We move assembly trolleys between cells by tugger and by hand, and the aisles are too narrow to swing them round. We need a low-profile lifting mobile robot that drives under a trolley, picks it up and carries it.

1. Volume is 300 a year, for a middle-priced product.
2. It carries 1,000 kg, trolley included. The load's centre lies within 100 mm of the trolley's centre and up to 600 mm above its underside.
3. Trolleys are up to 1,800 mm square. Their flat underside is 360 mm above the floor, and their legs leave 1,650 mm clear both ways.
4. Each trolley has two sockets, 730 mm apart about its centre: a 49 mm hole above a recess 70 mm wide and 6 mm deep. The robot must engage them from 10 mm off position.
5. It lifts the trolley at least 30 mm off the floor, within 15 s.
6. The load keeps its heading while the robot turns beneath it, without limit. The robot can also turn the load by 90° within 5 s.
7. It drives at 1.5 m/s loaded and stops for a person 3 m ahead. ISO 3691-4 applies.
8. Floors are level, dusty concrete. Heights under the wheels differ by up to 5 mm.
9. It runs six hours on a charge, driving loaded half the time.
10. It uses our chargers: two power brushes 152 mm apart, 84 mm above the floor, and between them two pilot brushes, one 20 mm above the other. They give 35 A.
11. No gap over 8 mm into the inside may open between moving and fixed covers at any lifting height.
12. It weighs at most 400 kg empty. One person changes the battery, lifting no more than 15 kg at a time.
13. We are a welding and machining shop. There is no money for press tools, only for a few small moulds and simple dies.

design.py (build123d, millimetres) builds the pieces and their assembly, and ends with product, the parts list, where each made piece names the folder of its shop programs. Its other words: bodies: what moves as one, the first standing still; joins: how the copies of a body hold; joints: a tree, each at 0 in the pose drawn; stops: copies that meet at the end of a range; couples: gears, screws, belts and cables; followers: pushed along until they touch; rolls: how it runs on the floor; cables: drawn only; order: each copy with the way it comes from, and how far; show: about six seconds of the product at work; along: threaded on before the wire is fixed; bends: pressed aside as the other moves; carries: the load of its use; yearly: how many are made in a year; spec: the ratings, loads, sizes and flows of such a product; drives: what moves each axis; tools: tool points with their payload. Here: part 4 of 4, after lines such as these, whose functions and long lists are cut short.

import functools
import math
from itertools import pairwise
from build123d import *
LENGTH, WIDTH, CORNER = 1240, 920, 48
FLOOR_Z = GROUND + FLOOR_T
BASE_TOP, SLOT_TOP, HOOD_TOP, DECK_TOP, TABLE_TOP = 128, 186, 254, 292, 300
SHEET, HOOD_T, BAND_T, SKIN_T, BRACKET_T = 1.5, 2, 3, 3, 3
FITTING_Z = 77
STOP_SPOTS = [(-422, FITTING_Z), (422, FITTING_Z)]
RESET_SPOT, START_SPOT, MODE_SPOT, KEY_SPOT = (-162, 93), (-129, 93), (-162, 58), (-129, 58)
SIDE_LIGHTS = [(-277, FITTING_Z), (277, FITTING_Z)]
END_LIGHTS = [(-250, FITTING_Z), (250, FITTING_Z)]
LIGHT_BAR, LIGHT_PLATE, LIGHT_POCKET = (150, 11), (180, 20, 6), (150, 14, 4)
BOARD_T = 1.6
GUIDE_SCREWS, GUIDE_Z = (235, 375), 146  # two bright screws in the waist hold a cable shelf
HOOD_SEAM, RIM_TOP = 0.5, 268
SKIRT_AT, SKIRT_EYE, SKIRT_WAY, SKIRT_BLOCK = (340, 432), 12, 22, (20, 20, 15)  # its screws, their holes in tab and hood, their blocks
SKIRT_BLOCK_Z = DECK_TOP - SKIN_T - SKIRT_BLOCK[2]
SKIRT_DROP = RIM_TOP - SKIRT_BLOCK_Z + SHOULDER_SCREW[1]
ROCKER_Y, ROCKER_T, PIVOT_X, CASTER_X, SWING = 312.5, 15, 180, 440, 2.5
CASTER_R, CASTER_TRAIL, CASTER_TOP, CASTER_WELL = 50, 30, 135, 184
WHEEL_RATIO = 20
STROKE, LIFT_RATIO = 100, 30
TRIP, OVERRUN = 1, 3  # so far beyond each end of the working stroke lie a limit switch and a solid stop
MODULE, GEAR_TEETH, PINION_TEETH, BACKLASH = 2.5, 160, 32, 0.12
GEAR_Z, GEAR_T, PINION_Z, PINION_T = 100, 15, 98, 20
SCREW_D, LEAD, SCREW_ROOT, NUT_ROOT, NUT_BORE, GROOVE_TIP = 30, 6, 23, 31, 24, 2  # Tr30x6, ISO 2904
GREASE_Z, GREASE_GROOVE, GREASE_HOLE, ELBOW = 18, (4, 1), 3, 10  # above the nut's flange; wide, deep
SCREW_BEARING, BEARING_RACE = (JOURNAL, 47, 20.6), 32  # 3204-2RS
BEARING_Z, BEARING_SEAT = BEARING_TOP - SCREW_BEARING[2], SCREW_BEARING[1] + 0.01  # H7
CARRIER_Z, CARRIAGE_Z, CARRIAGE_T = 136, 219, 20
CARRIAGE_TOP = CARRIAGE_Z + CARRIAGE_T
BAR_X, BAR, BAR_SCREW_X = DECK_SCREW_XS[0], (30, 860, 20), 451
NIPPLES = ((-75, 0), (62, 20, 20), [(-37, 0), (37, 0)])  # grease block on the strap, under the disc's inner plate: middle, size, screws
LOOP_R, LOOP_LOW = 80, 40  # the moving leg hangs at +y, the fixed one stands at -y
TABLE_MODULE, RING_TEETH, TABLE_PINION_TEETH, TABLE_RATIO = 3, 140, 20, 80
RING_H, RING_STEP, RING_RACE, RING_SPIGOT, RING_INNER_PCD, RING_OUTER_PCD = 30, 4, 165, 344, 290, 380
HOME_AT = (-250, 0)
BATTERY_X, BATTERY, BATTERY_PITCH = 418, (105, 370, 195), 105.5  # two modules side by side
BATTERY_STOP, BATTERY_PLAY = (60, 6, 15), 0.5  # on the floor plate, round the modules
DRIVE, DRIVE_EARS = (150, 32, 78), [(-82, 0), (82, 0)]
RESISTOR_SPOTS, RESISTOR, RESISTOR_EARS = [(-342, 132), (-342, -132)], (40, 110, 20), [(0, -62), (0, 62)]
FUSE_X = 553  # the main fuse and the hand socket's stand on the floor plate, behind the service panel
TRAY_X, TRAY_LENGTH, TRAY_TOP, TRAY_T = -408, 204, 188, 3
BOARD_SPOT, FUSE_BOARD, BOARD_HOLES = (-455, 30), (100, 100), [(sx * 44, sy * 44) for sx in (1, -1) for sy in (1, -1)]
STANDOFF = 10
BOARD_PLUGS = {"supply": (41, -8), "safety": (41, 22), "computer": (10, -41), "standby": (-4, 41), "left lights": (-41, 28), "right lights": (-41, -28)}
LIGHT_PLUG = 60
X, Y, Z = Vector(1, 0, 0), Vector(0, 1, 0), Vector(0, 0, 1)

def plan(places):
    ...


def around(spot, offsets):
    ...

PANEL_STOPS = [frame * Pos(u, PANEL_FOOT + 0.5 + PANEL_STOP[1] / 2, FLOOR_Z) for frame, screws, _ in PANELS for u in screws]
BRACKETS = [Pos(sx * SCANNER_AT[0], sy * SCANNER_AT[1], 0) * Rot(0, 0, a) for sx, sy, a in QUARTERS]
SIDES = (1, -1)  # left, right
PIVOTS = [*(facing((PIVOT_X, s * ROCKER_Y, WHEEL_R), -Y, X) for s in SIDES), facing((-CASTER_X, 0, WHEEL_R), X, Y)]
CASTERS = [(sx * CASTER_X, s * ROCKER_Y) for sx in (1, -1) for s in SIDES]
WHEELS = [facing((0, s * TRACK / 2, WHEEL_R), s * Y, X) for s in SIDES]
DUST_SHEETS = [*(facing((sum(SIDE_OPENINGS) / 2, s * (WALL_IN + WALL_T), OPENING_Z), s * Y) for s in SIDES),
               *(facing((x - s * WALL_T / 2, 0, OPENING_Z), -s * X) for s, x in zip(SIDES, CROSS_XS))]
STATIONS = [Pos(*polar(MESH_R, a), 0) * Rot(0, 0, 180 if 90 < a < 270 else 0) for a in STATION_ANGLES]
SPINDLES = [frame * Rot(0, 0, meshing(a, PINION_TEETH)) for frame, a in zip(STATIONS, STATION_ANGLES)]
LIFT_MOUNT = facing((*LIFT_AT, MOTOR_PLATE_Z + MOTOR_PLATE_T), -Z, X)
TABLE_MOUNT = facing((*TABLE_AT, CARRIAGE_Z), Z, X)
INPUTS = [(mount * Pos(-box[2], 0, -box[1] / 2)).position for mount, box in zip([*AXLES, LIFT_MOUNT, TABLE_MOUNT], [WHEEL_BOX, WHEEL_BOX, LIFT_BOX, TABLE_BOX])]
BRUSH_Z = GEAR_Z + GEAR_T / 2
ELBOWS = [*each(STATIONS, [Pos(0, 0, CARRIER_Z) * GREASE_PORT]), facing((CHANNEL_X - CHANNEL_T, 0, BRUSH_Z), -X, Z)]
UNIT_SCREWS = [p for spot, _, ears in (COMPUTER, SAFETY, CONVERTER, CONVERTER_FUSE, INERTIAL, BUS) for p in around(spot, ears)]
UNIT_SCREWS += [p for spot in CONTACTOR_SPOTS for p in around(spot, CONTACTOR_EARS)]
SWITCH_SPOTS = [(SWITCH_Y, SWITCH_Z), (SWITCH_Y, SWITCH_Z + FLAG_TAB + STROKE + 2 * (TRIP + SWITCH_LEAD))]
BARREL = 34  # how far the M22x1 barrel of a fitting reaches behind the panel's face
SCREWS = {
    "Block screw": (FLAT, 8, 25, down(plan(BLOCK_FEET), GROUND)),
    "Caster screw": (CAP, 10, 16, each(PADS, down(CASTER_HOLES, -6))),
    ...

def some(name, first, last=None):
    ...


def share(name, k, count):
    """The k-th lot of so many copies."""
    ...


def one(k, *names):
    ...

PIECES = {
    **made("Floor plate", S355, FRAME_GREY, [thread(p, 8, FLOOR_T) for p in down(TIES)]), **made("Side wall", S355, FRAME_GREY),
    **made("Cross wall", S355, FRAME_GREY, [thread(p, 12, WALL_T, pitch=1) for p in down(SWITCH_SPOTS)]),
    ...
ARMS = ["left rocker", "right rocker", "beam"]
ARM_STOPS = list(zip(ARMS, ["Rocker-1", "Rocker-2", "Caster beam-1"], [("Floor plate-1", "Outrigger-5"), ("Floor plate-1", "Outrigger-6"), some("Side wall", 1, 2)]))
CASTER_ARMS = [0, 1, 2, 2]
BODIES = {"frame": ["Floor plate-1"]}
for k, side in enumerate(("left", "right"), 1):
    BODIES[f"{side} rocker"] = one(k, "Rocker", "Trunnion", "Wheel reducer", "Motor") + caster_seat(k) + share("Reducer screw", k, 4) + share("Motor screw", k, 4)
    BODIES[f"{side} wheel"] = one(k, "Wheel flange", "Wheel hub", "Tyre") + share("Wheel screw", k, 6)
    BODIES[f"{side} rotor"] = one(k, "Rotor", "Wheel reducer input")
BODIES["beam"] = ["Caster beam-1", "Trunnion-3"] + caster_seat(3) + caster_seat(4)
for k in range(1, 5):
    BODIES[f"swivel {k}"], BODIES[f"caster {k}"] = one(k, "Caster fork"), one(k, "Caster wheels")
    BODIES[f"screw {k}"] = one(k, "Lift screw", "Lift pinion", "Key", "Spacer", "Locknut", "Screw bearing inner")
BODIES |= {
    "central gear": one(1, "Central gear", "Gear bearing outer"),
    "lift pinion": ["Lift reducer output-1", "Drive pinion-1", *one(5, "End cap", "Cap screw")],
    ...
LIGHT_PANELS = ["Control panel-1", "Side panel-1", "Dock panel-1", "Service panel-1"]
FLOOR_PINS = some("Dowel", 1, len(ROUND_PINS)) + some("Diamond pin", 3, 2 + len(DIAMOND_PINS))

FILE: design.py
# The frame and the running gear are MAG welded; deck, hood and waist are TIG stitch-welded from inside.
JOINS = [
    *([c, "Floor plate-1", "weld"] for c in some("Side wall", 1, 2) + some("Cross wall", 1, 3) + some("Rib", 1, 4) + some("Outrigger", 1, 6)),
    *([c, wall, "weld"] for c in some("Cross wall", 1, 3) + some("Rib", 1, 4) for wall in some("Side wall", 1, 2)),
    *([f"Outrigger-{k}", f"Side wall-{2 - k % 2}", "weld"] for k in range(1, 7)),
    *([*one(k, "Rocker", other), "weld"] for k in (1, 2) for other in ("Trunnion", "Caster pad")),
    *(["Caster beam-1", c, "weld"] for c in ("Trunnion-3", "Caster pad-3", "Caster pad-4")),
    *([c, "Deck skin-1", "weld"] for c in some("Side band", 1, 2) + some("End band", 1, 2) + some("Skirt block", 1, 4)),
    [*some("Drop skirt", 1, 2), "weld"],
    *([c, other, "weld"] for c in some("Liner", 1, 2) for other in ("Ledge-1", "Soffit-1")),
    *([c, "Soffit-1", "weld"] for c in some("Hood bracket", 1, 4)),
    *([c, "Floor plate-1", "weld"] for c in some("Panel stop", 1, len(PANEL_STOPS)) + some("Battery stop", 1, 6)),
    *([*one(k, "Hood rim", "Hood"), "weld"] for k in (1, 2)),
    *([*one(k, "Hood nut", "Hood bracket"), "press"] for k in range(1, 5)),
    *([c, "Floor plate-1", "press"] for c in FLOOR_PINS),
    *([c, host, "press"] for host, pins in (("Drive stand-1", one(1, "Stand dowel", "Diamond pin")), ("Adapter-1", ["Disc dowel-1", "Diamond pin-2"])) for c in pins),
    *([*one(k, "Pivot bush", "Pivot block"), "press"] for k in range(1, 7)),
    *([*one(k, *pair), "press"] for k in range(1, 5) for pair in (("Guide bush", "Nut carrier"), ("Screw bearing inner", "Lift screw"), ("Sealing cap", "Lift foot"))),
    ["Gear bearing outer-1", "Central gear-1", "press"],
    *([*one(k, "Tyre", "Wheel hub"), "overmould"] for k in (1, 2)),
    *([c, f"{host}-{k}", "press"] for name, host in (("Guard nut", "Wheel guard"), ("Shelf nut", "Cable shelf")) for k in (1, 2) for c in share(name, k, 2)),
    *([c, host, "press"] for k, host in enumerate(LIGHT_PANELS, 1) for c in share("Stud", k, 4) + share("Panel nut", k, 4)),
    *([c, "Control panel-1", "press"] for c in some("Stud", 17, 20)),
    *([c, "Service panel-1", "press"] for c in some("Stud", 21, 22)),
    *([c, "Dock panel-1", "press"] for c in some("Dock stud", 1, 4)),
    *([c, "Tray-1", "press"] for c in some("Standoff", 1, 4) + some("Unit nut", 1, len(UNIT_SCREWS))),
    *([f"Dust sheet-{k}", wall, "glue"] for k, wall in enumerate(some("Side wall", 1, 2) + some("Cross wall", 1, 2), 1)),
    ["Window-1", "Inner plate-1", "glue"], ["Battery mat-1", "Floor plate-1", "glue"],
]


def hinge(name, on, at, axis, **more):
    return {"name": name, "type": "hinge", "on": on, "moves": name, "at": list(at), "axis": list(axis), **more}


SKIRT_RISE = SKIRT_BLOCK_Z - RIM_TOP - SHEET
JOINTS = [
    # The floor sets the three arms.
    *(hinge(name, "frame", place.position, axis, range=[-SWING, SWING], holds_by="load") for name, place, axis in zip(ARMS, PIVOTS, (Y, Y, X))),
    *(hinge(f"{side} wheel", f"{side} rocker", place.position, Y) for side, place in zip(("left", "right"), WHEELS)),
    *(hinge(f"{side} rotor", f"{side} rocker", at, X) for side, at in zip(("left", "right"), INPUTS)),
    *(hinge(f"swivel {k}", ARMS[arm], (x, y, CASTER_TOP - 17), Z) for k, (arm, (x, y)) in enumerate(zip(CASTER_ARMS, CASTERS), 1)),
    *(hinge(f"caster {k}", f"swivel {k}", (x - CASTER_TRAIL, y, CASTER_R), Y) for k, (x, y) in enumerate(CASTERS, 1)),
    {"name": "lift", "type": "slide", "on": "frame", "moves": "deck", "at": [0, 0, CARRIAGE_Z], "axis": [0, 0, 1], "range": [-OVERRUN, STROKE + OVERRUN]},
    {"name": "skirt", "type": "slide", "on": "deck", "moves": "skirt", "at": [*SKIRT_AT, RIM_TOP], "axis": [0, 0, 1], "range": [-SKIRT_DROP, SKIRT_RISE]},
    *(hinge(f"screw {k}", "frame", (x, y, BEARING_Z + SCREW_BEARING[2] / 2), Z) for k, (x, y) in enumerate(plan(STATIONS), 1)),
    hinge("central gear", "frame", (0, 0, GEAR_Z + GEAR_T / 2), Z), hinge("lift pinion", "frame", LIFT_MOUNT.position, Z), hinge("lift rotor", "frame", INPUTS[2], X),
    hinge("table", "deck", (0, 0, CARRIAGE_TOP + RING_H / 2), Z), hinge("table pinion", "deck", TABLE_MOUNT.position, Z), hinge("table rotor", "deck", INPUTS[3], X),
]

# Power runs from the lift motor through its pinion and the central gear to all four screws. The list follows it backward from the deck, through one of those four meshes
COUPLES = [
    *({"follows": f"{side} rotor", "drive": f"{side} wheel", "ratio": WHEEL_RATIO, "between": one(k, "Wheel reducer input", "Wheel flange"), "unit": True} for k, side in enumerate(("left", "right"), 1)),
    *({"follows": f"screw {k}", "drive": "lift", "ratio": -360 / LEAD, "between": one(k, "Lift screw", "Lift nut")} for k in range(1, 5)),
    {"follows": "central gear", "drive": "screw 1", "ratio": -PINION_TEETH / GEAR_TEETH, "between": ["Central gear-1", "Lift pinion-1"]},
    {"follows": "lift pinion", "drive": "central gear", "ratio": -GEAR_TEETH / PINION_TEETH, "between": ["Drive pinion-1", "Central gear-1"]},
    {"follows": "lift rotor", "drive": "lift pinion", "ratio": LIFT_RATIO, "between": one(1, "Lift reducer input", "Lift reducer output"), "unit": True},
    {"follows": "table pinion", "drive": "table", "ratio": -RING_TEETH / TABLE_PINION_TEETH, "between": one(1, "Table pinion", "Slewing ring gear")},
    {"follows": "table rotor", "drive": "table pinion", "ratio": TABLE_RATIO, "between": one(1, "Table reducer input", "Table reducer output"), "unit": True},
]


def put(names, way=None, travel=0, **more):
    return {"put": [names] if isinstance(names, str) else names, **({"from": [round(v, 4) for v in way], "travel": travel} if way is not None else {}), **more}


def drive_in(name, k=1, count=None):
    """The k-th lot of these screws, along their axis."""
    _, _, length, places = SCREWS[name]
    count = count or len(places)
    return put(share(name, k, count), Plane(places[(k - 1) * count]).z_dir, length + 1)


def group(name, way, travel, *steps):
    """Built aside, then put in."""
    return [{"group": name, "steps": list(steps)}, put(f"@{name}", way, travel)]


def caster_steps(k):
    return [put(one(k, "Caster plate", "Caster fork", "Caster wheels"), -Z, 20), drive_in("Caster screw", k, 4)]


def block_steps(k, way):
    return group(f"pivot block {k}", way, 30, put(f"Pivot block-{k}"), put(f"Pivot bush-{k}", -way, 30))


def rocker_steps(k, out):
    return [*group(f"rocker {k}", Z, 260, put(f"Rocker-{k}"), put(f"Trunnion-{k}", -Y, 70), put(f"Caster pad-{k}", -Z, 20), *caster_steps(k),
                   put(one(k, "Wheel reducer", "Wheel reducer input", "Wheel flange"), -out, 70), drive_in("Reducer screw", k, 4),
                   put(one(k, "Motor", "Rotor"), -X, 45), drive_in("Motor screw", k, 4),
                   *group(f"wheel {k}", out, 50, put(f"Wheel hub-{k}"), put(f"Tyre-{k}", in_place="poured")), drive_in("Wheel screw", k, 6),
                   *block_steps(2 * k - 1, -Y), *block_steps(2 * k, Y)), drive_in("Block screw", k, 4)]


def station_steps(k):
    x, y = plan(STATIONS)[k - 1]
    foot = group(f"foot {k}", -Z, 200, put(f"Lift foot-{k}"), put(one(k, "Screw bearing inner", "Screw bearing outer"), Z, 25), put(f"Bearing retainer-{k}", Z, 10),
                 drive_in("Retainer screw", k, 4), put(f"Guide post-{k}", Z, 55))
    return [*group(f"station {k}", Z, 200, put(f"Nut carrier-{k}"), put(f"Guide bush-{k}", -Z, 40), put(f"Lift nut-{k}", -Z, 40), drive_in("Nut screw", k, 4),
                   put(f"Lift screw-{k}", -Z, 150, lead=LEAD, at=[x, y, 0]), put(f"Key-{k}", Plane(SPINDLES[k - 1]).x_dir, 8), put(f"Lift pinion-{k}", -Z, 70),
                   put(f"Spacer-{k}", -Z, 50), *foot, put(f"Locknut-{k}", -Z, 45), put(f"Sealing cap-{k}", -Z, 10),
                   put(f"End cap-{k}", Z, 10), drive_in("Cap screw", k, 1), put(f"Grease elbow-{k}", Plane(ELBOWS[k - 1]).z_dir, 8)),
            drive_in("Foot screw", k, 2), drive_in("Post screw", k, 1)]


def panel_steps(k, name, out, fittings=(), nuts=(), units=(), studs=(), stud_nuts=(), more=()):
    stops = [c for c in fittings if c.startswith("Stop")]
    steps = [put(name), put(share("Panel nut", k, 4), -Z, 5), put(share("Stud", k, 4) + list(studs), out, 20), put(share("Diffuser", k, 2) + list(units), -out, 20), put(share("Light board", k, 2), -out, 10), *more,
             put(share("Stud nut", k, 4) + list(stud_nuts), -out, 8)]
    steps += [put(share("Stop collar", k, 2), out, 10)] if stops else []
    steps += [put(list(fittings), out, 40), put(list(nuts), -out, 40)] if fittings else []
    return [*group(f"panel {k}", out, 60, *steps), drive_in("Panel screw", k, 4)]


ORDER = [
    put("Floor plate-1"), put(some("Side wall", 1, 2), Z, 20), put(some("Cross wall", 1, 3) + some("Rib", 1, 4), Z, 160), put(some("Outrigger", 1, 6), Z, 160),
    put(some("Panel stop", 1, len(PANEL_STOPS)) + some("Battery stop", 1, 6), Z, 160), put(FLOOR_PINS, Z, 20), put(some("Buffer", 1, 6), Z, 20),
    *(put(f"Dust sheet-{k}", Plane(place).z_dir, 10) for k, place in enumerate(DUST_SHEETS, 1)),
    put(some("Switch", 1, 2), X, 65), put(some("Switch nut", 1, 2), -X, 50), put("Gear hub-1", Z, 20), drive_in("Hub screw"),
    *group("channel", Z, 150, put("Loop channel-1"), put("Grease elbow-5", -X, 10), put("Grease brush-1", X, 10)), drive_in("Channel screw"),
    *(step for k in range(1, 5) for step in station_steps(k)),
    *group("gear", Z, 200, put("Central gear-1"), put(one(1, "Gear bearing inner", "Gear bearing outer"), -Z, 20)),
    put("Hub cap-1", Z, 20), put("Gear cover-1", Z, 170), drive_in("Hub cap screw"), put("Code camera-1", Z, 30), drive_in("Camera screw", 1, 2),
    *group("stand", Z, 200, put("Drive stand-1"), put(one(1, "Stand dowel", "Diamond pin"), Z, 12)),
    *group("lift drive", Z, 200, put("Motor plate-1"), put(one(1, "Lift reducer", "Lift reducer input", "Lift reducer output"), Z, 60), drive_in("Lift reducer screw"),
           put("Drive pinion-1", -Z, 45), put("End cap-5", -Z, 10), drive_in("Cap screw", 5, 1), put(one(3, "Motor", "Rotor"), -X, 45), drive_in("Motor screw", 3, 4)),
    drive_in("Stand screw"),
    *rocker_steps(1, Y), *rocker_steps(2, -Y),
    *group("beam", Z, 260, put("Caster beam-1"), put("Trunnion-3", X, 70), put(some("Caster pad", 3, 4), -Z, 20), *caster_steps(3), *caster_steps(4), *block_steps(5, X), *block_steps(6, -X)),
    drive_in("Block screw", 3, 4), put(some("Loom bracket", 1, 6), Z, 60), *(put(share("Loom screw", k, 6), s * Y, 65) for k, s in enumerate(SIDES, 1)),
    *(step for k in (1, 2) for step in group(f"guard {k}", SIDES[k - 1] * Y, 90, put(f"Wheel guard-{k}"), put(share("Guard nut", k, 2), Z, 10))), drive_in("Guard screw"),
    put([*some("Servo drive", 1, 4), *some("Brake resistor", 1, 2), *one(1, "Standby battery", "Main fuse", "Charge fuse")], Z, 150), drive_in("Drive screw"), put("Battery mat-1", Z, 150),
    *group("electronics", Z, 60, put("Tray-1"), put(some("Standoff", 1, 4) + some("Unit nut", 1, len(UNIT_SCREWS)), -Z, 12), put("Fuse board-1", Z, 20), drive_in("Board screw"),
           put([*one(1, "Computer", "Safety controller", "Converter", "Converter fuse", "Inertial unit", "Bus block"), *some("Contactor", 1, 2)], Z, 20), drive_in("Unit screw")),
    drive_in("Tray screw", 1, 2), drive_in("Tray screw", 2, 2),
    put(some("Corner post", 1, 4), Z, 100), drive_in("Corner screw"),
    *group("waist", Z, 200, put("Ledge-1"), put("Liner-1", Z, 20), put("Liner-2", Z, 70), put("Soffit-1", Z, 20),
           *(step for k, frame in enumerate(BRACKETS, 1)
             for step in group(f"bracket {k}", Z, 20, put(f"Hood bracket-{k}"), put(f"Hood nut-{k}", path=[[0, 0, -5], [round(-20 * v, 2) for v in Plane(frame).x_dir]]))),
           *(step for k in (1, 2) for step in [*group(f"shelf {k}", SIDES[k - 1] * Y, 20, put(f"Cable shelf-{k}"), put(share("Shelf nut", k, 2), SIDES[k - 1] * Y, 10)), drive_in("Shelf screw", k, 2)]),
           put(some("Scanner", 1, 2), Z, 120), drive_in("Scanner screw", 1, 2), drive_in("Scanner screw", 2, 2)),
    drive_in("Ledge screw"),
    # Each panel comes out again with the robot on its wheels: an angled key reaches its four screws in the slot.
    *panel_steps(1, "Control panel-1", -Y, [*some("Stop button", 1, 2), *one(1, "Antenna", "Reset button", "Start button", "Mode switch", "Key switch")], some("Fitting nut", 1, 7),
                 one(1, "Display", "Speaker"), some("Stud", 17, 20), some("Stud nut", 17, 20)),
    *panel_steps(2, "Side panel-1", Y, [*some("Stop button", 3, 4), "Antenna-2", "Release switch-1"], some("Fitting nut", 8, 11)),
    *panel_steps(3, "Dock panel-1", -X, units=["Dock block-1"], studs=some("Dock stud", 1, 4), stud_nuts=some("Stud nut", 23, 26),
                 more=[put(some("Dock contact", 1, 2) + some("Pilot contact", 1, 2), -X, 20), drive_in("Contact screw"), put(some("Pilot lug", 1, 2), X, 10), put(some("Contact nut", 1, 8), X, 10),
                       put(some("Cable lug", 1, 2), X, 10), put(some("Lug washer", 1, 2), X, 20), drive_in("Lug screw"), put("Service port-1", -X, 30), put(some("Port nut", 1, 2), X, 8)]),
    *panel_steps(4, "Service panel-1", X, ["Charging socket-1"], ["Fitting nut-12"], one(1, "Isolator", "Depth camera"), some("Stud", 21, 22), some("Stud nut", 21, 22), [put("Isolator ring-1", X, 20)]),
    *group("carriage", Z, 260, put("Carriage-1"), put(one(1, "Table reducer", "Table reducer input", "Table reducer output"), -Z, 50), drive_in("Table reducer screw"),
           put(one(1, "Table motor", "Table rotor"), -X, 40), drive_in("Table motor screw"), put("Table pinion-1", Z, 45), put("End cap-6", Z, 10), drive_in("Cap screw", 6, 1),
           put([*one(1, "Camera strap", "Flag"), "Loom bracket-7"], -Z, 10), drive_in("Strap screw"), drive_in("Flag screw"), drive_in("Hanger screw"),
           put(["Code camera-2", "Grease block-1"], Z, 30), drive_in("Camera screw", 2, 2), drive_in("Grease block screw"), put("Switch-3", Z, 35), put("Switch nut-3", Z, 35)),
    drive_in("Carrier screw"), put(one(1, "Slewing ring inner", "Slewing ring gear"), Z, 60), drive_in("Ring screw"), put(some("Deck rail", 1, 2), Z, 60), drive_in("Rail screw"),
    *group("adapter", Z, 30, put("Adapter-1"), put(["Disc dowel-1", "Diamond pin-2"], Z, 12)), drive_in("Adapter screw"),
    put("Disc-1", Z, 30), drive_in("Disc screw"), put(some("Cone", 1, 2), Z, 10), drive_in("Cone screw"),
    put("Inner plate-1", Z, 10), drive_in("Inner plate screw"), put("Window-1", Z, 10),
    # What follows comes off first, with the deck down and the turntable left on: deck skin and one hood half open the fuse board and the electronics.
    # With one deck bar off too, the outer 12 kg battery module lifts out past the disc, and the inner one follows it.
    put("Battery-1", path=[[0, 0, BATTERY_STOP[2]], [BATTERY_PITCH, 0, 0], [0, 0, 290]]), put("Battery-2", Z, 290), put(some("Tie rod", 1, 2), Z, 20), put("Battery bar-1", path=[[0, 0, 17], [20, 0, 0], [0, 0, 80]]),
    put(some("Tie nut", 1, 2), Z, 12), put(some("Deck bar", 1, 2), Z, 30), drive_in("Bar screw"),
    *(step for k, out in ((1, X), (2, -X)) for step in group(f"hood {k}", out, LENGTH / 2, put(f"Hood rim-{k}"), put(f"Hood-{k}", Z, 40))), drive_in("Hood screw"),
    *group("deck", Z, 140, put("Deck skin-1"), put(some("Skirt block", 1, 4), -Z, 110), put(some("Side band", 1, 2) + some("End band", 1, 2), -Z, 110),
           *group("skirt", -Z, 90, put("Drop skirt-1"), put("Drop skirt-2", -X, 20)), put(some("Skirt screw", 1, 4), -Z, 75)), drive_in("Deck screw"),
]


def run(d, colour, *corners):
    """A cable along its corners, each rounded at a little over three diameters, or at its fourth number. A name among them is the body that carries what follows."""
    body, points, radii = "frame", [], []
    for corner in corners:
        if isinstance(corner, str):
            body = corner
        else:
            x, y, z, *radius = corner
            points.append((body, Vector(x, y, z)))
            radii += radius or [3.15 * d]
    ways = [(b - a).normalized() for (_, a), (_, b) in pairwise(points)]
    through = [(*points[0], ways[0])]
    for (body, p), (a, b), radius in zip(points[1:-1], pairwise(ways), radii[1:]):
        lead = radius * math.tan(math.radians(a.get_angle(b)) / 2)
        through += [spot for spot in ((body, p - a * lead, a), (body, p + b * lead, b)) if (spot[1] - through[-1][1]).length > 0.01]
    through.append((*points[-1], ways[-1]))
    return {"d": d, "finish": f"{colour} rubber", "through": [[body, [round(v, 1) for v in p], [round(v, 3) for v in way]] for body, p, way in through]}


def arch(d, colour, a, b, y):
    """A short link between two fittings (x, height) behind the control panel."""
    return run(d, colour, (a[0], -FITTING_BACK, a[1]), (a[0], y, a[1]), (b[0], y, b[1]), (b[0], -FITTING_BACK, b[1]))


FITTING_BACK, STOP_BACK, DRIVE_TOP = WIDTH / 2 - BARREL, WIDTH / 2 - BARREL + 1.5, FLOOR_Z + DRIVE[2] + 8
SHELF_Z = GUIDE_Z - 10
BOARD_TOP = TRAY_TOP - TRAY_T + STANDOFF + BOARD_T
PLUG = {name: Vector(*around(BOARD_SPOT, [spot])[0], BOARD_TOP) for name, spot in BOARD_PLUGS.items()}
LIGHT_IN = SHEET + LIGHT_PLATE[2] + BOARD_T
SIDE_Y, END_X, RACE_Y, RACE_X, RACE_Z = WIDTH / 2 - LIGHT_IN, LENGTH / 2 - LIGHT_IN, 436, 596, 112
SIDE_IN, SIDE_OUT = (SIDE_LIGHTS[1][0] + k * LIGHT_PLUG for k in (-1, 1))
END_IN, END_OUT = (END_LIGHTS[1][0] + k * LIGHT_PLUG for k in (-1, 1))


def light_chain(s, plug):
    """From the fuse board through the four lights of one side."""
    side = lambda x: [(x, s * SIDE_Y, FITTING_Z), (x, s * RACE_Y, FITTING_Z), (x, s * RACE_Y, RACE_Z)]
    end = lambda k, y: [(k * END_X, s * y, FITTING_Z), (k * RACE_X, s * y, FITTING_Z), (k * RACE_X, s * y, RACE_Z)]
    corner = lambda k: [(k * RACE_X, s * (RACE_Y - 45), RACE_Z), (k * (RACE_X - 45), s * RACE_Y, RACE_Z)]
    return [run(3.5, "blue", plug, plug + Z * 14, (-528, plug.Y, plug.Z + 14), (-528, plug.Y, RACE_Z), (-570, s * 120, RACE_Z), *end(-1, END_IN)[::-1]),
            run(3.5, "blue", *end(-1, END_OUT), *corner(-1), *side(-SIDE_OUT)[::-1]), run(3.5, "blue", *side(-SIDE_IN), *side(SIDE_IN)[::-1]),
            run(3.5, "blue", *side(SIDE_OUT), *corner(1)[::-1], *end(1, END_OUT)[::-1])]


def wheel_leads(s, rocker):
    """Motor with brake, and encoder; their arches follow the rocker."""
    return [run(9, "orange", rocker, (-220, s * 262, 154), (-220, s * 262, 210), "frame", (-215, s * 326, 210), (-215, s * 326, DRIVE_TOP)),
            run(6, "green", rocker, (-254, s * 262, 152), (-254, s * 262, 205), "frame", (-254, s * 326, 205), (-254, s * 326, DRIVE_TOP))]


def stop_link(s):
    x, y = STOP_SPOTS[1][0], s * 410
    return run(4, "yellow", (x, s * STOP_BACK, FITTING_Z), (x, y, FITTING_Z), (x, y, 115), (4 - x, y, 115), (4 - x, y, FITTING_Z), (4 - x, s * STOP_BACK, FITTING_Z))


def loop(x, hung, laid):
    """The corners of a lead's loop in the channel: it hangs from the carriage at one height, and leaves for the frame at the other."""
    return [(x, LOOP_R, hung), "frame", (x, LOOP_R, LOOP_LOW, LOOP_R), (x, -LOOP_R, LOOP_LOW, LOOP_R), (x, -LOOP_R, laid)]


def grease_line(elbow):
    """From a nut's elbow along the carriage's underside and up through its bore to the grease block."""
    x, y, z = (elbow * Pos(ELBOW, 0, ELBOW / 2)).position
    lane, s, under = NIPPLES[0][0] + math.copysign(14, x), math.copysign(1, y), CARRIAGE_Z - 6
    return run(4, "white", "deck", (x, y, z), (x, y, under), (lane, y, under), (lane, s * 70, under), (lane, s * 40, under + 16), (lane, s * NIPPLES[1][1] / 2, under + 16))


# Rail 51.2 V: two battery modules in parallel (50 Ah, 150 A peak) - 100 A fuse - isolator - two contactors in series - bus block; 25 mm2.
#   The dock charges at 35 A on 10 mm2 through the modules' own contactors. The plates are dead until the charger's loop closes through the two pilot contacts;
#   the computer reads these and releases the contactors on the battery's data line. The hand socket charges at 25 A through a 30 A fuse
#   at its tap; its pilot contact tells the safety controller that a plug is in, and the drives stay off.
#   Left and right wheel (750 W, 19 A, 57 A peak), lift (750 W, 19 A) and table (400 W, 11 A): a servo drive each, on 2 x 6 mm2 from a 40 A fuse of the bus block.
#   The lift's drive is limited to 22 A, which is 71 Nm on its reducer and 25 kN on the deck; the table's to 10 A at peak.
#   Each drive feeds its motor and 24 V brake (orange cable) and reads its encoder (green). CAN, 24 V, safe stop and safe torque off come from the safety controller (violet),
#   and so does the brakes' supply, from two safety outputs: no drive can hold a brake open against it. Each wheel encoder's second output runs straight to its speed monitor (green).
#   Each wheel drive has a braking resistor: the two take the 1.5 kJ of a loaded stop, even with the battery full or cut off.
# Rail 24 V, 10 A: 10 A fuse at its tap behind the isolator - converter - fuse board, with a blade fuse for each branch:
#   computer 1.5 A, which feeds and reads the cameras, inertial unit, antennas, service port, display and speaker, maps with the scanners' ranges and switches the lights;
#   safety controller 3 A, which feeds and reads the two scanners, three inductive switches, the four controls (key, mode, reset, start), the release switch's break contact
#   and both channels of the four stop buttons (yellow);
#   lights 0.4 A (blue); the standby battery's charger 0.1 A.
# Scanner field: the drives brake on a monitored ramp of 0.7 m/s2 (safe stop 2), and the spring brakes close at the standstill.
# Stop button: the same ramp (safe stop 1), then safe torque off, brakes closed and both contactors open. Each contactor has its own safety output and
#   reports by its mirror contact. Only the reset button, then the start button, restart the robot.
# A wheel that runs 0.05 m/s above the ramp or the field's speed, or a lost encoder signal: torque off, brakes closed and contactors open at once, as when the power fails.
#   The brakes alone give 2 x 2.4 Nm x 20 / 0.1 m = 960 N, or 0.73 m/s2 on 1,320 kg: no less than the ramp, and within the tyres' grip.
# The protective field is sized for that worst stop from 1.5 m/s: 0.25 s for scanner, controller, monitor and brakes (0.38 m), 1.61 m of braking,
#   a tenth of it for wear and 0.25 m for the scanner's tolerance and a foot under the body: 2.4 m. Shorter fields go with monitored lower speeds.
# Recovery: while its key is held turned, the release switch puts the standby battery on the two wheel brakes, and the robot can be pushed; let go, they close.
#   Its break contact lies in the stop circuit, so a turned or jammed switch stops the robot and blocks the start. The lift's screws lock themselves.
# Lift: the absolute encoder ends the working stroke at 0 and 100; the last 5 mm, jogging and setting up run at 2 mm/s. 1 mm beyond either end a limit switch opens, and the
#   safety controller takes the torque off and closes the brake within 0.7 mm, even at full speed; the solid stops lie 2 further on.
# Nut wear shows at each service as a drift of the lower limit switch against the lift's absolute encoder; at 0.5 mm the robot asks for new nuts.
# Grease (white lines): four nipples of the block feed the nuts, and the fifth the brush on the central gear, whose teeth carry it to all five meshes.
CABLES = [
    run(9, "red", (496, -195, 202), (496, -224, 202), (496, -224, 108), (FUSE_X, -224, 108), (FUSE_X, 32, 108), (FUSE_X, 32, 55)),  # battery to fuse
    run(9, "black", (368, 195, 202), (368, 235.5, 202), (-403, 235.5, 202), (-403, 154, 202)),  # battery to the bus block's minus
    run(9, "red", (FUSE_X, 88, 55), (FUSE_X, 88, 84), (586, 88, 84)),  # fuse to isolator
    run(9, "red", (593, 123, 84), (593, 226, 84), (505, 226, 84), (505, 226, 170), (340, 226, 170), (305, 226, 202), (-385, 226, 202), (-385, 175, 229), (-350.7, 175, 229)),  # isolator to contactor
    run(9, "red", (-345, 147, 228), (-345, 118, 228)),
    run(9, "red", (-351, 88, 225), (-408, 88, 225), (-408, 118, 225)),  # second contactor to the bus block's plus
    run(10, "black", (-416, 154, 222), (-416, 326, 222), (-294, 326, 222), (-294, 326, DRIVE_TOP)),

    run(10, "black", (-430, 154, 222), (-430, 362, 222), (-294, 362, 222), (-294, 362, DRIVE_TOP)),
    run(10, "black", (-438, 128, 222), (-560, 128, 222), (-560, -230, 222), (-294, -326, 222), (-294, -326, DRIVE_TOP)),
    run(10, "black", (-438, 142, 222), (-574, 142, 222), (-574, -250, 222), (-294, -362, 222), (-294, -362, DRIVE_TOP)),
    *wheel_leads(1, "left rocker"), *wheel_leads(-1, "right rocker"),
    *(run(5, "brown", (-307, s * 326, 78), (-338, s * 326, 78), (-338, s * 170, 78), (-338, s * 170, FLOOR_Z + RESISTOR[2])) for s in SIDES),  # braking resistors
    run(5, "green", "left rocker", (-261, 256, 152), (-261, 256, 190), "frame", (-301, 225, 190), (-301, -45, 193), (-318, -82, 198)),  # wheel encoders to the speed monitor
    run(5, "green", "right rocker", (-261, -256, 152), (-261, -256, 190), "frame", (-301, -225, 190), (-301, -180, 193), (-312, -160, 195)),
    run(9, "orange", (3, 128.2, 182), (3, 275, 182), (-128, 275, 182), (-215, 362, 182), (-215, 362, DRIVE_TOP)),  # lift motor
    run(6, "green", (-31, 126.2, 182), (-31, 262, 182), (-90, 262, 196), (-190, 362, 196), (-254, 362, 196), (-254, 362, DRIVE_TOP)),
    run(9, "orange", "deck", (28, -30.2, 176), (28, 4, 176), (-70, 4, 176), (-165, LOOP_R, 207), *loop(-241, 207, 207),
        (-150, -LOOP_R, 207), (-100, -LOOP_R, 195), (-100, -180, 182), (-100, -270, 182), (-215, -362, 182), (-215, -362, DRIVE_TOP)),  # table motor
    run(6, "green", "deck", (-6, -32.2, 176), (-6, -12, 176), (-75, -12, 176), (-180, LOOP_R, 198), *loop(-232, 198, 198),
        (-160, -LOOP_R, 198), (-118, -100, 192), (-118, -160, 190), (-118, -250, 190), (-118, -290, 197), (-190, -362, 197), (-254, -362, 197), (-254, -362, DRIVE_TOP)),
    run(4, "grey", "deck", (-12, -25, 236), (-12, -40, 236), (-45, -40, 236), (-45, -40, 192), (-90, -40, 192), (-195, LOOP_R, 192), *loop(-225.5, 192, 192),
        (-170, -LOOP_R, 192), (-135, -108, 192), (-135, -140, 203), (-135, -232, 203), (-402, -232, 203), (-402, -188, 203)),  # load camera
    run(4, "white", "deck", (-75, 10, 229), (-75, 45, 229), (-75, 45, 187), (-110, LOOP_R, 187), *loop(-220, 187, 184), (-220, 0, 184), (-220, 0, BRUSH_Z + ELBOW)),  # grease for the gears
    run(4, "grey", (-25, -10, 140), (-95, -10, 140), (-127, -100, 130), (-127, -135, 203), (-127, -238, 203), (-410, -238, 203), (-410, -188, 203)),  # floor camera
    run(4, "black", "deck", (*HOME_AT, 211), (*HOME_AT, 196), (-278, 35, 196), (-278, LOOP_R, 196), *loop(-249.5, 196, 200), (-275, -LOOP_R, 200), (-295, -92, 200), (-312, -92, 200)),  # home switch
    run(4, "black", (-352, *SWITCH_SPOTS[0]), (-368, *SWITCH_SPOTS[0]), (-368, -80, 100), (-350, -150, 100), (-350, -221, 100), (-350, -221, 196), (-350, -188, 196)),  # lower limit
    run(4, "black", (-352, *SWITCH_SPOTS[1]), (-368, *SWITCH_SPOTS[1]), (-368, -80, 120), (-326, -150, 120), (-326, -221, 120), (-326, -221, 204), (-326, -188, 204)),  # upper limit
    run(6, "yellow", (565.2, 344.4, 213), (590, 319.6, 213), (590, -226, 213), (-358, -226, 213), (-358, -188, 213)),  # scanners
    run(6, "yellow", (-504.4, -405.2, 195), (-485, -424.6, 195), (-364, -424.6, 195), (-364, -188, 195)),
    run(5, "grey", (570.9, 350.1, 213), (598, 323, 213), (598, -234, 213), (-310, -234, 213), (-345, -234, 220), (-410, -234, 220), (-450, -234, 213), (-450, -188, 213)),  # their ranges
    run(5, "grey", (-504.4, -405.2, 207), (-490, -419.6, 207), (-460, -419.6, 207), (-460, -188, 207)),
    stop_link(1), stop_link(-1),
    run(4, "yellow", (-426, -STOP_BACK, FITTING_Z), (-426, -403, FITTING_Z), (-426, -403, 106), (-374, -380, 106), (-374, -380, 211), (-382, -165, 211), (-368, -165, 211)),
    run(4, "yellow", (-426, STOP_BACK, FITTING_Z), (-426, 403, FITTING_Z), (-426, 403, 106), (-360, 346, 106), (-360, 344, 231), (-308, 220, 231), (-308, -60, 231), (-326, -82, 218)),
    run(5, "violet", (-307, -326, 95), (-330, -326, 95), (-330, -326, 196), (-342, -260, 196), (-342, -212, 196), (-342, -200, 201), (-342, -188, 201)),  # drives' bus and safe torque off
    run(5, "violet", (-307, 326, 95), (-330, 326, 95), (-330, 326, 212), (-304, 260, 212), (-304, -55, 212), (-318, -82, 210)),
    *(run(5, "violet", (-157, s * 326, 95), (-136, s * 326, 95), (-136, s * 362, 95), (-157, s * 362, 95)) for s in SIDES),
    run(6, "grey", (-40, -434.5, 100), (-40, -402, 100), (-345, -402, 100), (-345, -378, 130), (-345, -378, 203), (-400, -262, 203), (-434, -262, 203), (-434, -188, 203)),  # display
    run(4, "black", (130, -FITTING_BACK, FITTING_Z), (130, -396, FITTING_Z), (-356, -396, FITTING_Z), (-356, -384, 130), (-356, -384, 231), (-475, -255, 231), (-475, -210, 214), (-475, -188, 214)),  # antennas
    run(4, "black", (-130, FITTING_BACK, FITTING_Z), (-130, 400, FITTING_Z), (-190, 400, FITTING_Z), (-205, 378, SHELF_Z), (-340, 378, SHELF_Z), (-340, 378, 238), (-490, 260, 231), (-490, 10, 231), (-490, -20, 214), (-490, -42, 214)),
    arch(3, "yellow", (KEY_SPOT[0], 55), (MODE_SPOT[0], 55), -414), arch(3, "yellow", (MODE_SPOT[0], 62), (RESET_SPOT[0] - 4, 90), -414),
    arch(3, "yellow", (RESET_SPOT[0] + 4, 95), (START_SPOT[0] - 4, 95), -414),
    run(5, "yellow", (START_SPOT[0] + 4, -FITTING_BACK, 90), (START_SPOT[0] + 4, -390, 90), (-334, -390, 90), (-334, -378, 130), (-334, -378, 195), (-318, -330, 195), (-318, -188, 195)),  # controls
    run(3, "grey", (46, -434.5, 90), (46, -420, 90), (-20, -420, 90), (-20, -434.5, 90)),  # speaker
    run(4, "grey", (-596, -92, 48), (-520, -92, 48), (-520, -92, 202), (-507, -92, 202)),  # service port
    run(4, "grey", (593.5, -20, 104), (570, -20, 104), (570, -400, 104), (425, -400, 104), (400, -378, SHELF_Z), (210, -378, SHELF_Z), (210, -378, 203), (190, -250, 203), (-426, -250, 203), (-426, -188, 203)),  # depth camera
    run(4, "violet", (353, -195, 203), (353, -244, 203), (-418, -244, 203), (-418, -188, 203)),  # battery data
    *(run(8, colour, (388, -195, z), (388, -224, z), (448, -224, z), (448, -195, z)) for colour, z in (("red", 202), ("black", 188))),  # module to module
    run(4, "violet", (372, -195, 195), (372, -238, 195), (464, -238, 195), (464, -195, 195)),
    run(7, "red", (-590.5, 76, 97), (-560, 76, 97), (-516, 130, 88), (-516, 190, 88), (-516, 190, 201), (-516, 244.5, 201), (381, 244.5, 201), (381, 195, 201)),  # charging plates
    run(7, "black", (-590.5, -76, 97), (-566, -76, 97), (-560, -40, 56), (-526, 40, 56), (-526, 190, 56), (-526, 190, 201), (-526, 252.5, 201), (393, 252.5, 201), (393, 195, 201)),
    *(run(3, "yellow", (-598.5, 2, z), (-585, 2, z), (-545, y, z), (-518, y, z), (-518, y, 202), (-507, y, 202)) for y, z in ((-56, 94), (-64, 74))),  # pilot contacts
    run(6, "red", (586, -94, 84), (FUSE_X, -94, 84), (FUSE_X, -94, 49)),  # hand charging socket: plus through its own fuse to the main fuse's outlet, minus to the battery
    run(6, "red", (FUSE_X, -74, 49), (FUSE_X, -74, 76), (566, 10, 76), (563, 76, 76), (563, 76, 55)),
    run(6, "black", (586, -105, 80), (565, -105, 80), (565, -236, 80), (514, -236, 80), (514, -236, 188), (476, -236, 188), (476, -195, 188)),
    run(3, "yellow", (586, -103, 91), (574, -103, 91), (574, -196, 95), (527, -196, 95), (527, -196, 213), (505, -220, 213), (-335, -220, 213), (-335, -188, 213)),  # its pilot contact
    run(5, "red", (-345, 183, 229), (-345, 200, 229), (-345, 200, 204)),  # converter's plus, through its fuse, and minus
    run(5, "red", (-330, 197, 200), (-313, 197, 200), (-316, 70, 202), (-320, 43, 208)),
    run(5, "black", (-398, 130, 200), (-380, 130, 200), (-388, 30, 204), (-370, 20, 204)),
    run(4, "red", (-370, -20, 204), (-392, -14, 212), PLUG["supply"] + Z * 22, PLUG["supply"]),
    run(4, "red", PLUG["safety"], PLUG["safety"] + Z * 34, (-384, 20, 229), (-384, -95, 228), (-368, -110, 214)),
    run(5, "red", PLUG["computer"], PLUG["computer"] + Z * 17, (-445, -42, BOARD_TOP + 17)),
    run(4, "yellow", (-366, 165, 210), (-380, 165, 210), (-372, 70, 212), (-352, 48, 222), (-352, -66, 222), (-350, -82, 218)),  # contactors' coils and mirror contacts
    run(4, "yellow", (-342, 79, 212), (-342, 68, 212), (-342, 48, 222), (-342, -66, 222), (-342, -82, 218)),
    run(3, "red", PLUG["standby"], PLUG["standby"] + Z * 14, (-520, 71, BOARD_TOP + 14), (-520, 71, 124), (-556, 150, 96), (-556, 150, 69)),  # standby battery, release switch, wheel brakes
    run(3, "brown", (-556, 175, 69), (-556, 175, 95), (-572, 200, 95), (-572, 385, 95), (-514, 408, 77), (-514, FITTING_BACK, 77)),
    run(3, "brown", (-506, FITTING_BACK, 77), (-506, 412, 77), (-485, 412, 48), (-345, 412, 48), (-330, 330, 52), (-307, 330, 52)),
    run(3, "yellow", (-510, FITTING_BACK, 83), (-510, 408, 83), (-562, 380, 104), (-562, 215, 104), (-585, 170, 104), (-585, -70, 104), (-529, -100, 104),
        (-529, -100, 240), (-358, -100, 240), (-358, -100, 228)),  # the release switch's break contact
    run(3, "brown", (-307, 316, 66), (-334, 316, 66), (-347, 230, 78), (-347, -230, 78), (-334, -316, 66), (-307, -316, 66)),
    run(4, "violet", (-393, -150, 202), (-368, -150, 202)),  # computer to safety controller
    run(3, "grey", (-478, 100, 204), (-478, 100, 228), (-478, -15, 228), (-478, -42, 214)),  # inertial unit
    *light_chain(1, PLUG["left lights"]), *light_chain(-1, PLUG["right lights"]),
    *map(grease_line, ELBOWS[:4]),
]

product = {
    "name": "Low lifting mobile robot with turntable, 1,000 kg",
    "yearly": 300,
    "pieces": PIECES,
    "bodies": BODIES,
    "joins": JOINS,
    "joints": JOINTS,
    "couples": COUPLES,
    "followers": [{"joint": "skirt", "between": ["Drop skirt-1", "Hood rim-1"], "toward": -1}],
    "stops": [{"joint": "lift", "at": -OVERRUN, "between": ["Nut carrier-1", "Lift foot-1"]}, {"joint": "lift", "at": STROKE + OVERRUN, "between": ["Nut carrier-1", "End cap-1"]},
              {"joint": "skirt", "at": -SKIRT_DROP, "between": ["Drop skirt-1", "Skirt screw-1"]}, {"joint": "skirt", "at": SKIRT_RISE, "between": ["Drop skirt-1", "Skirt block-1"]},
              *({"joint": name, "at": at, "between": [arm, other]} for name, arm, others in ARM_STOPS for at, other in zip((-SWING, SWING), others))],
    "bends": [[buffer, arm] for k, (_, arm, _) in enumerate(ARM_STOPS, 1) for buffer in share("Buffer", k, 2)],
    # Wheels: 2.4 Nm x 20 x 0.9. Lift: 2.4 Nm x 30 x 0.85 on greased screws of 35% efficiency. Table: 48 Nm rated and 72 at peak on its pinion, x 7 x 0.9; its brake puts 104 Nm on the reducer.
    "drives": [*({"joint": f"{side} wheel", "by": one(k, "Motor", "Rotor"), "rated": 43, "peak": 120, "speed": 860, "brake": True} for k, side in enumerate(("left", "right"), 1)),
               {"joint": "lift", "by": one(3, "Motor", "Rotor"), "rated": 20000, "peak": 25000, "speed": 10, "brake": True},
               {"joint": "table", "by": one(1, "Table motor", "Table rotor"), "rated": 300, "peak": 450, "speed": 30, "brake": True}],
    "tools": [{"on": "Disc-1", "at": [0, 0, TABLE_TOP], "payload_kg": 1000}],
    "rolls": {"along": [1, 0, 0], "wheels": [["left wheel", "Tyre-1"], ["right wheel", "Tyre-2"], *([f"caster {k}", f"Caster wheels-{k}"] for k in range(1, 5))]},
    "carries": [{"on": ["Disc-1"], "newtons": 9810}],
    "cables": CABLES,
    "order": ORDER,
    "show": [{"light": True, "seconds": 0.4}, {"move": {"roll": 500}, "seconds": 1.4}, {"move": {"lift": STROKE}, "seconds": 1.5}, {"move": {"table": 180}, "seconds": 1.6},
             {"move": {"roll": 0}, "seconds": 1.2}, {"move": {"lift": 0}, "seconds": 1.2}],
    "spec": {"size": [LENGTH, WIDTH, None], "grams": 280000, "volts": 51.2, "loads": [{"on": "Deck bar-1", "newtons": 1000, "way": [0, 0, -1], "at": [BAR_X, 400, DECK_TOP - SKIN_T]}]},
}
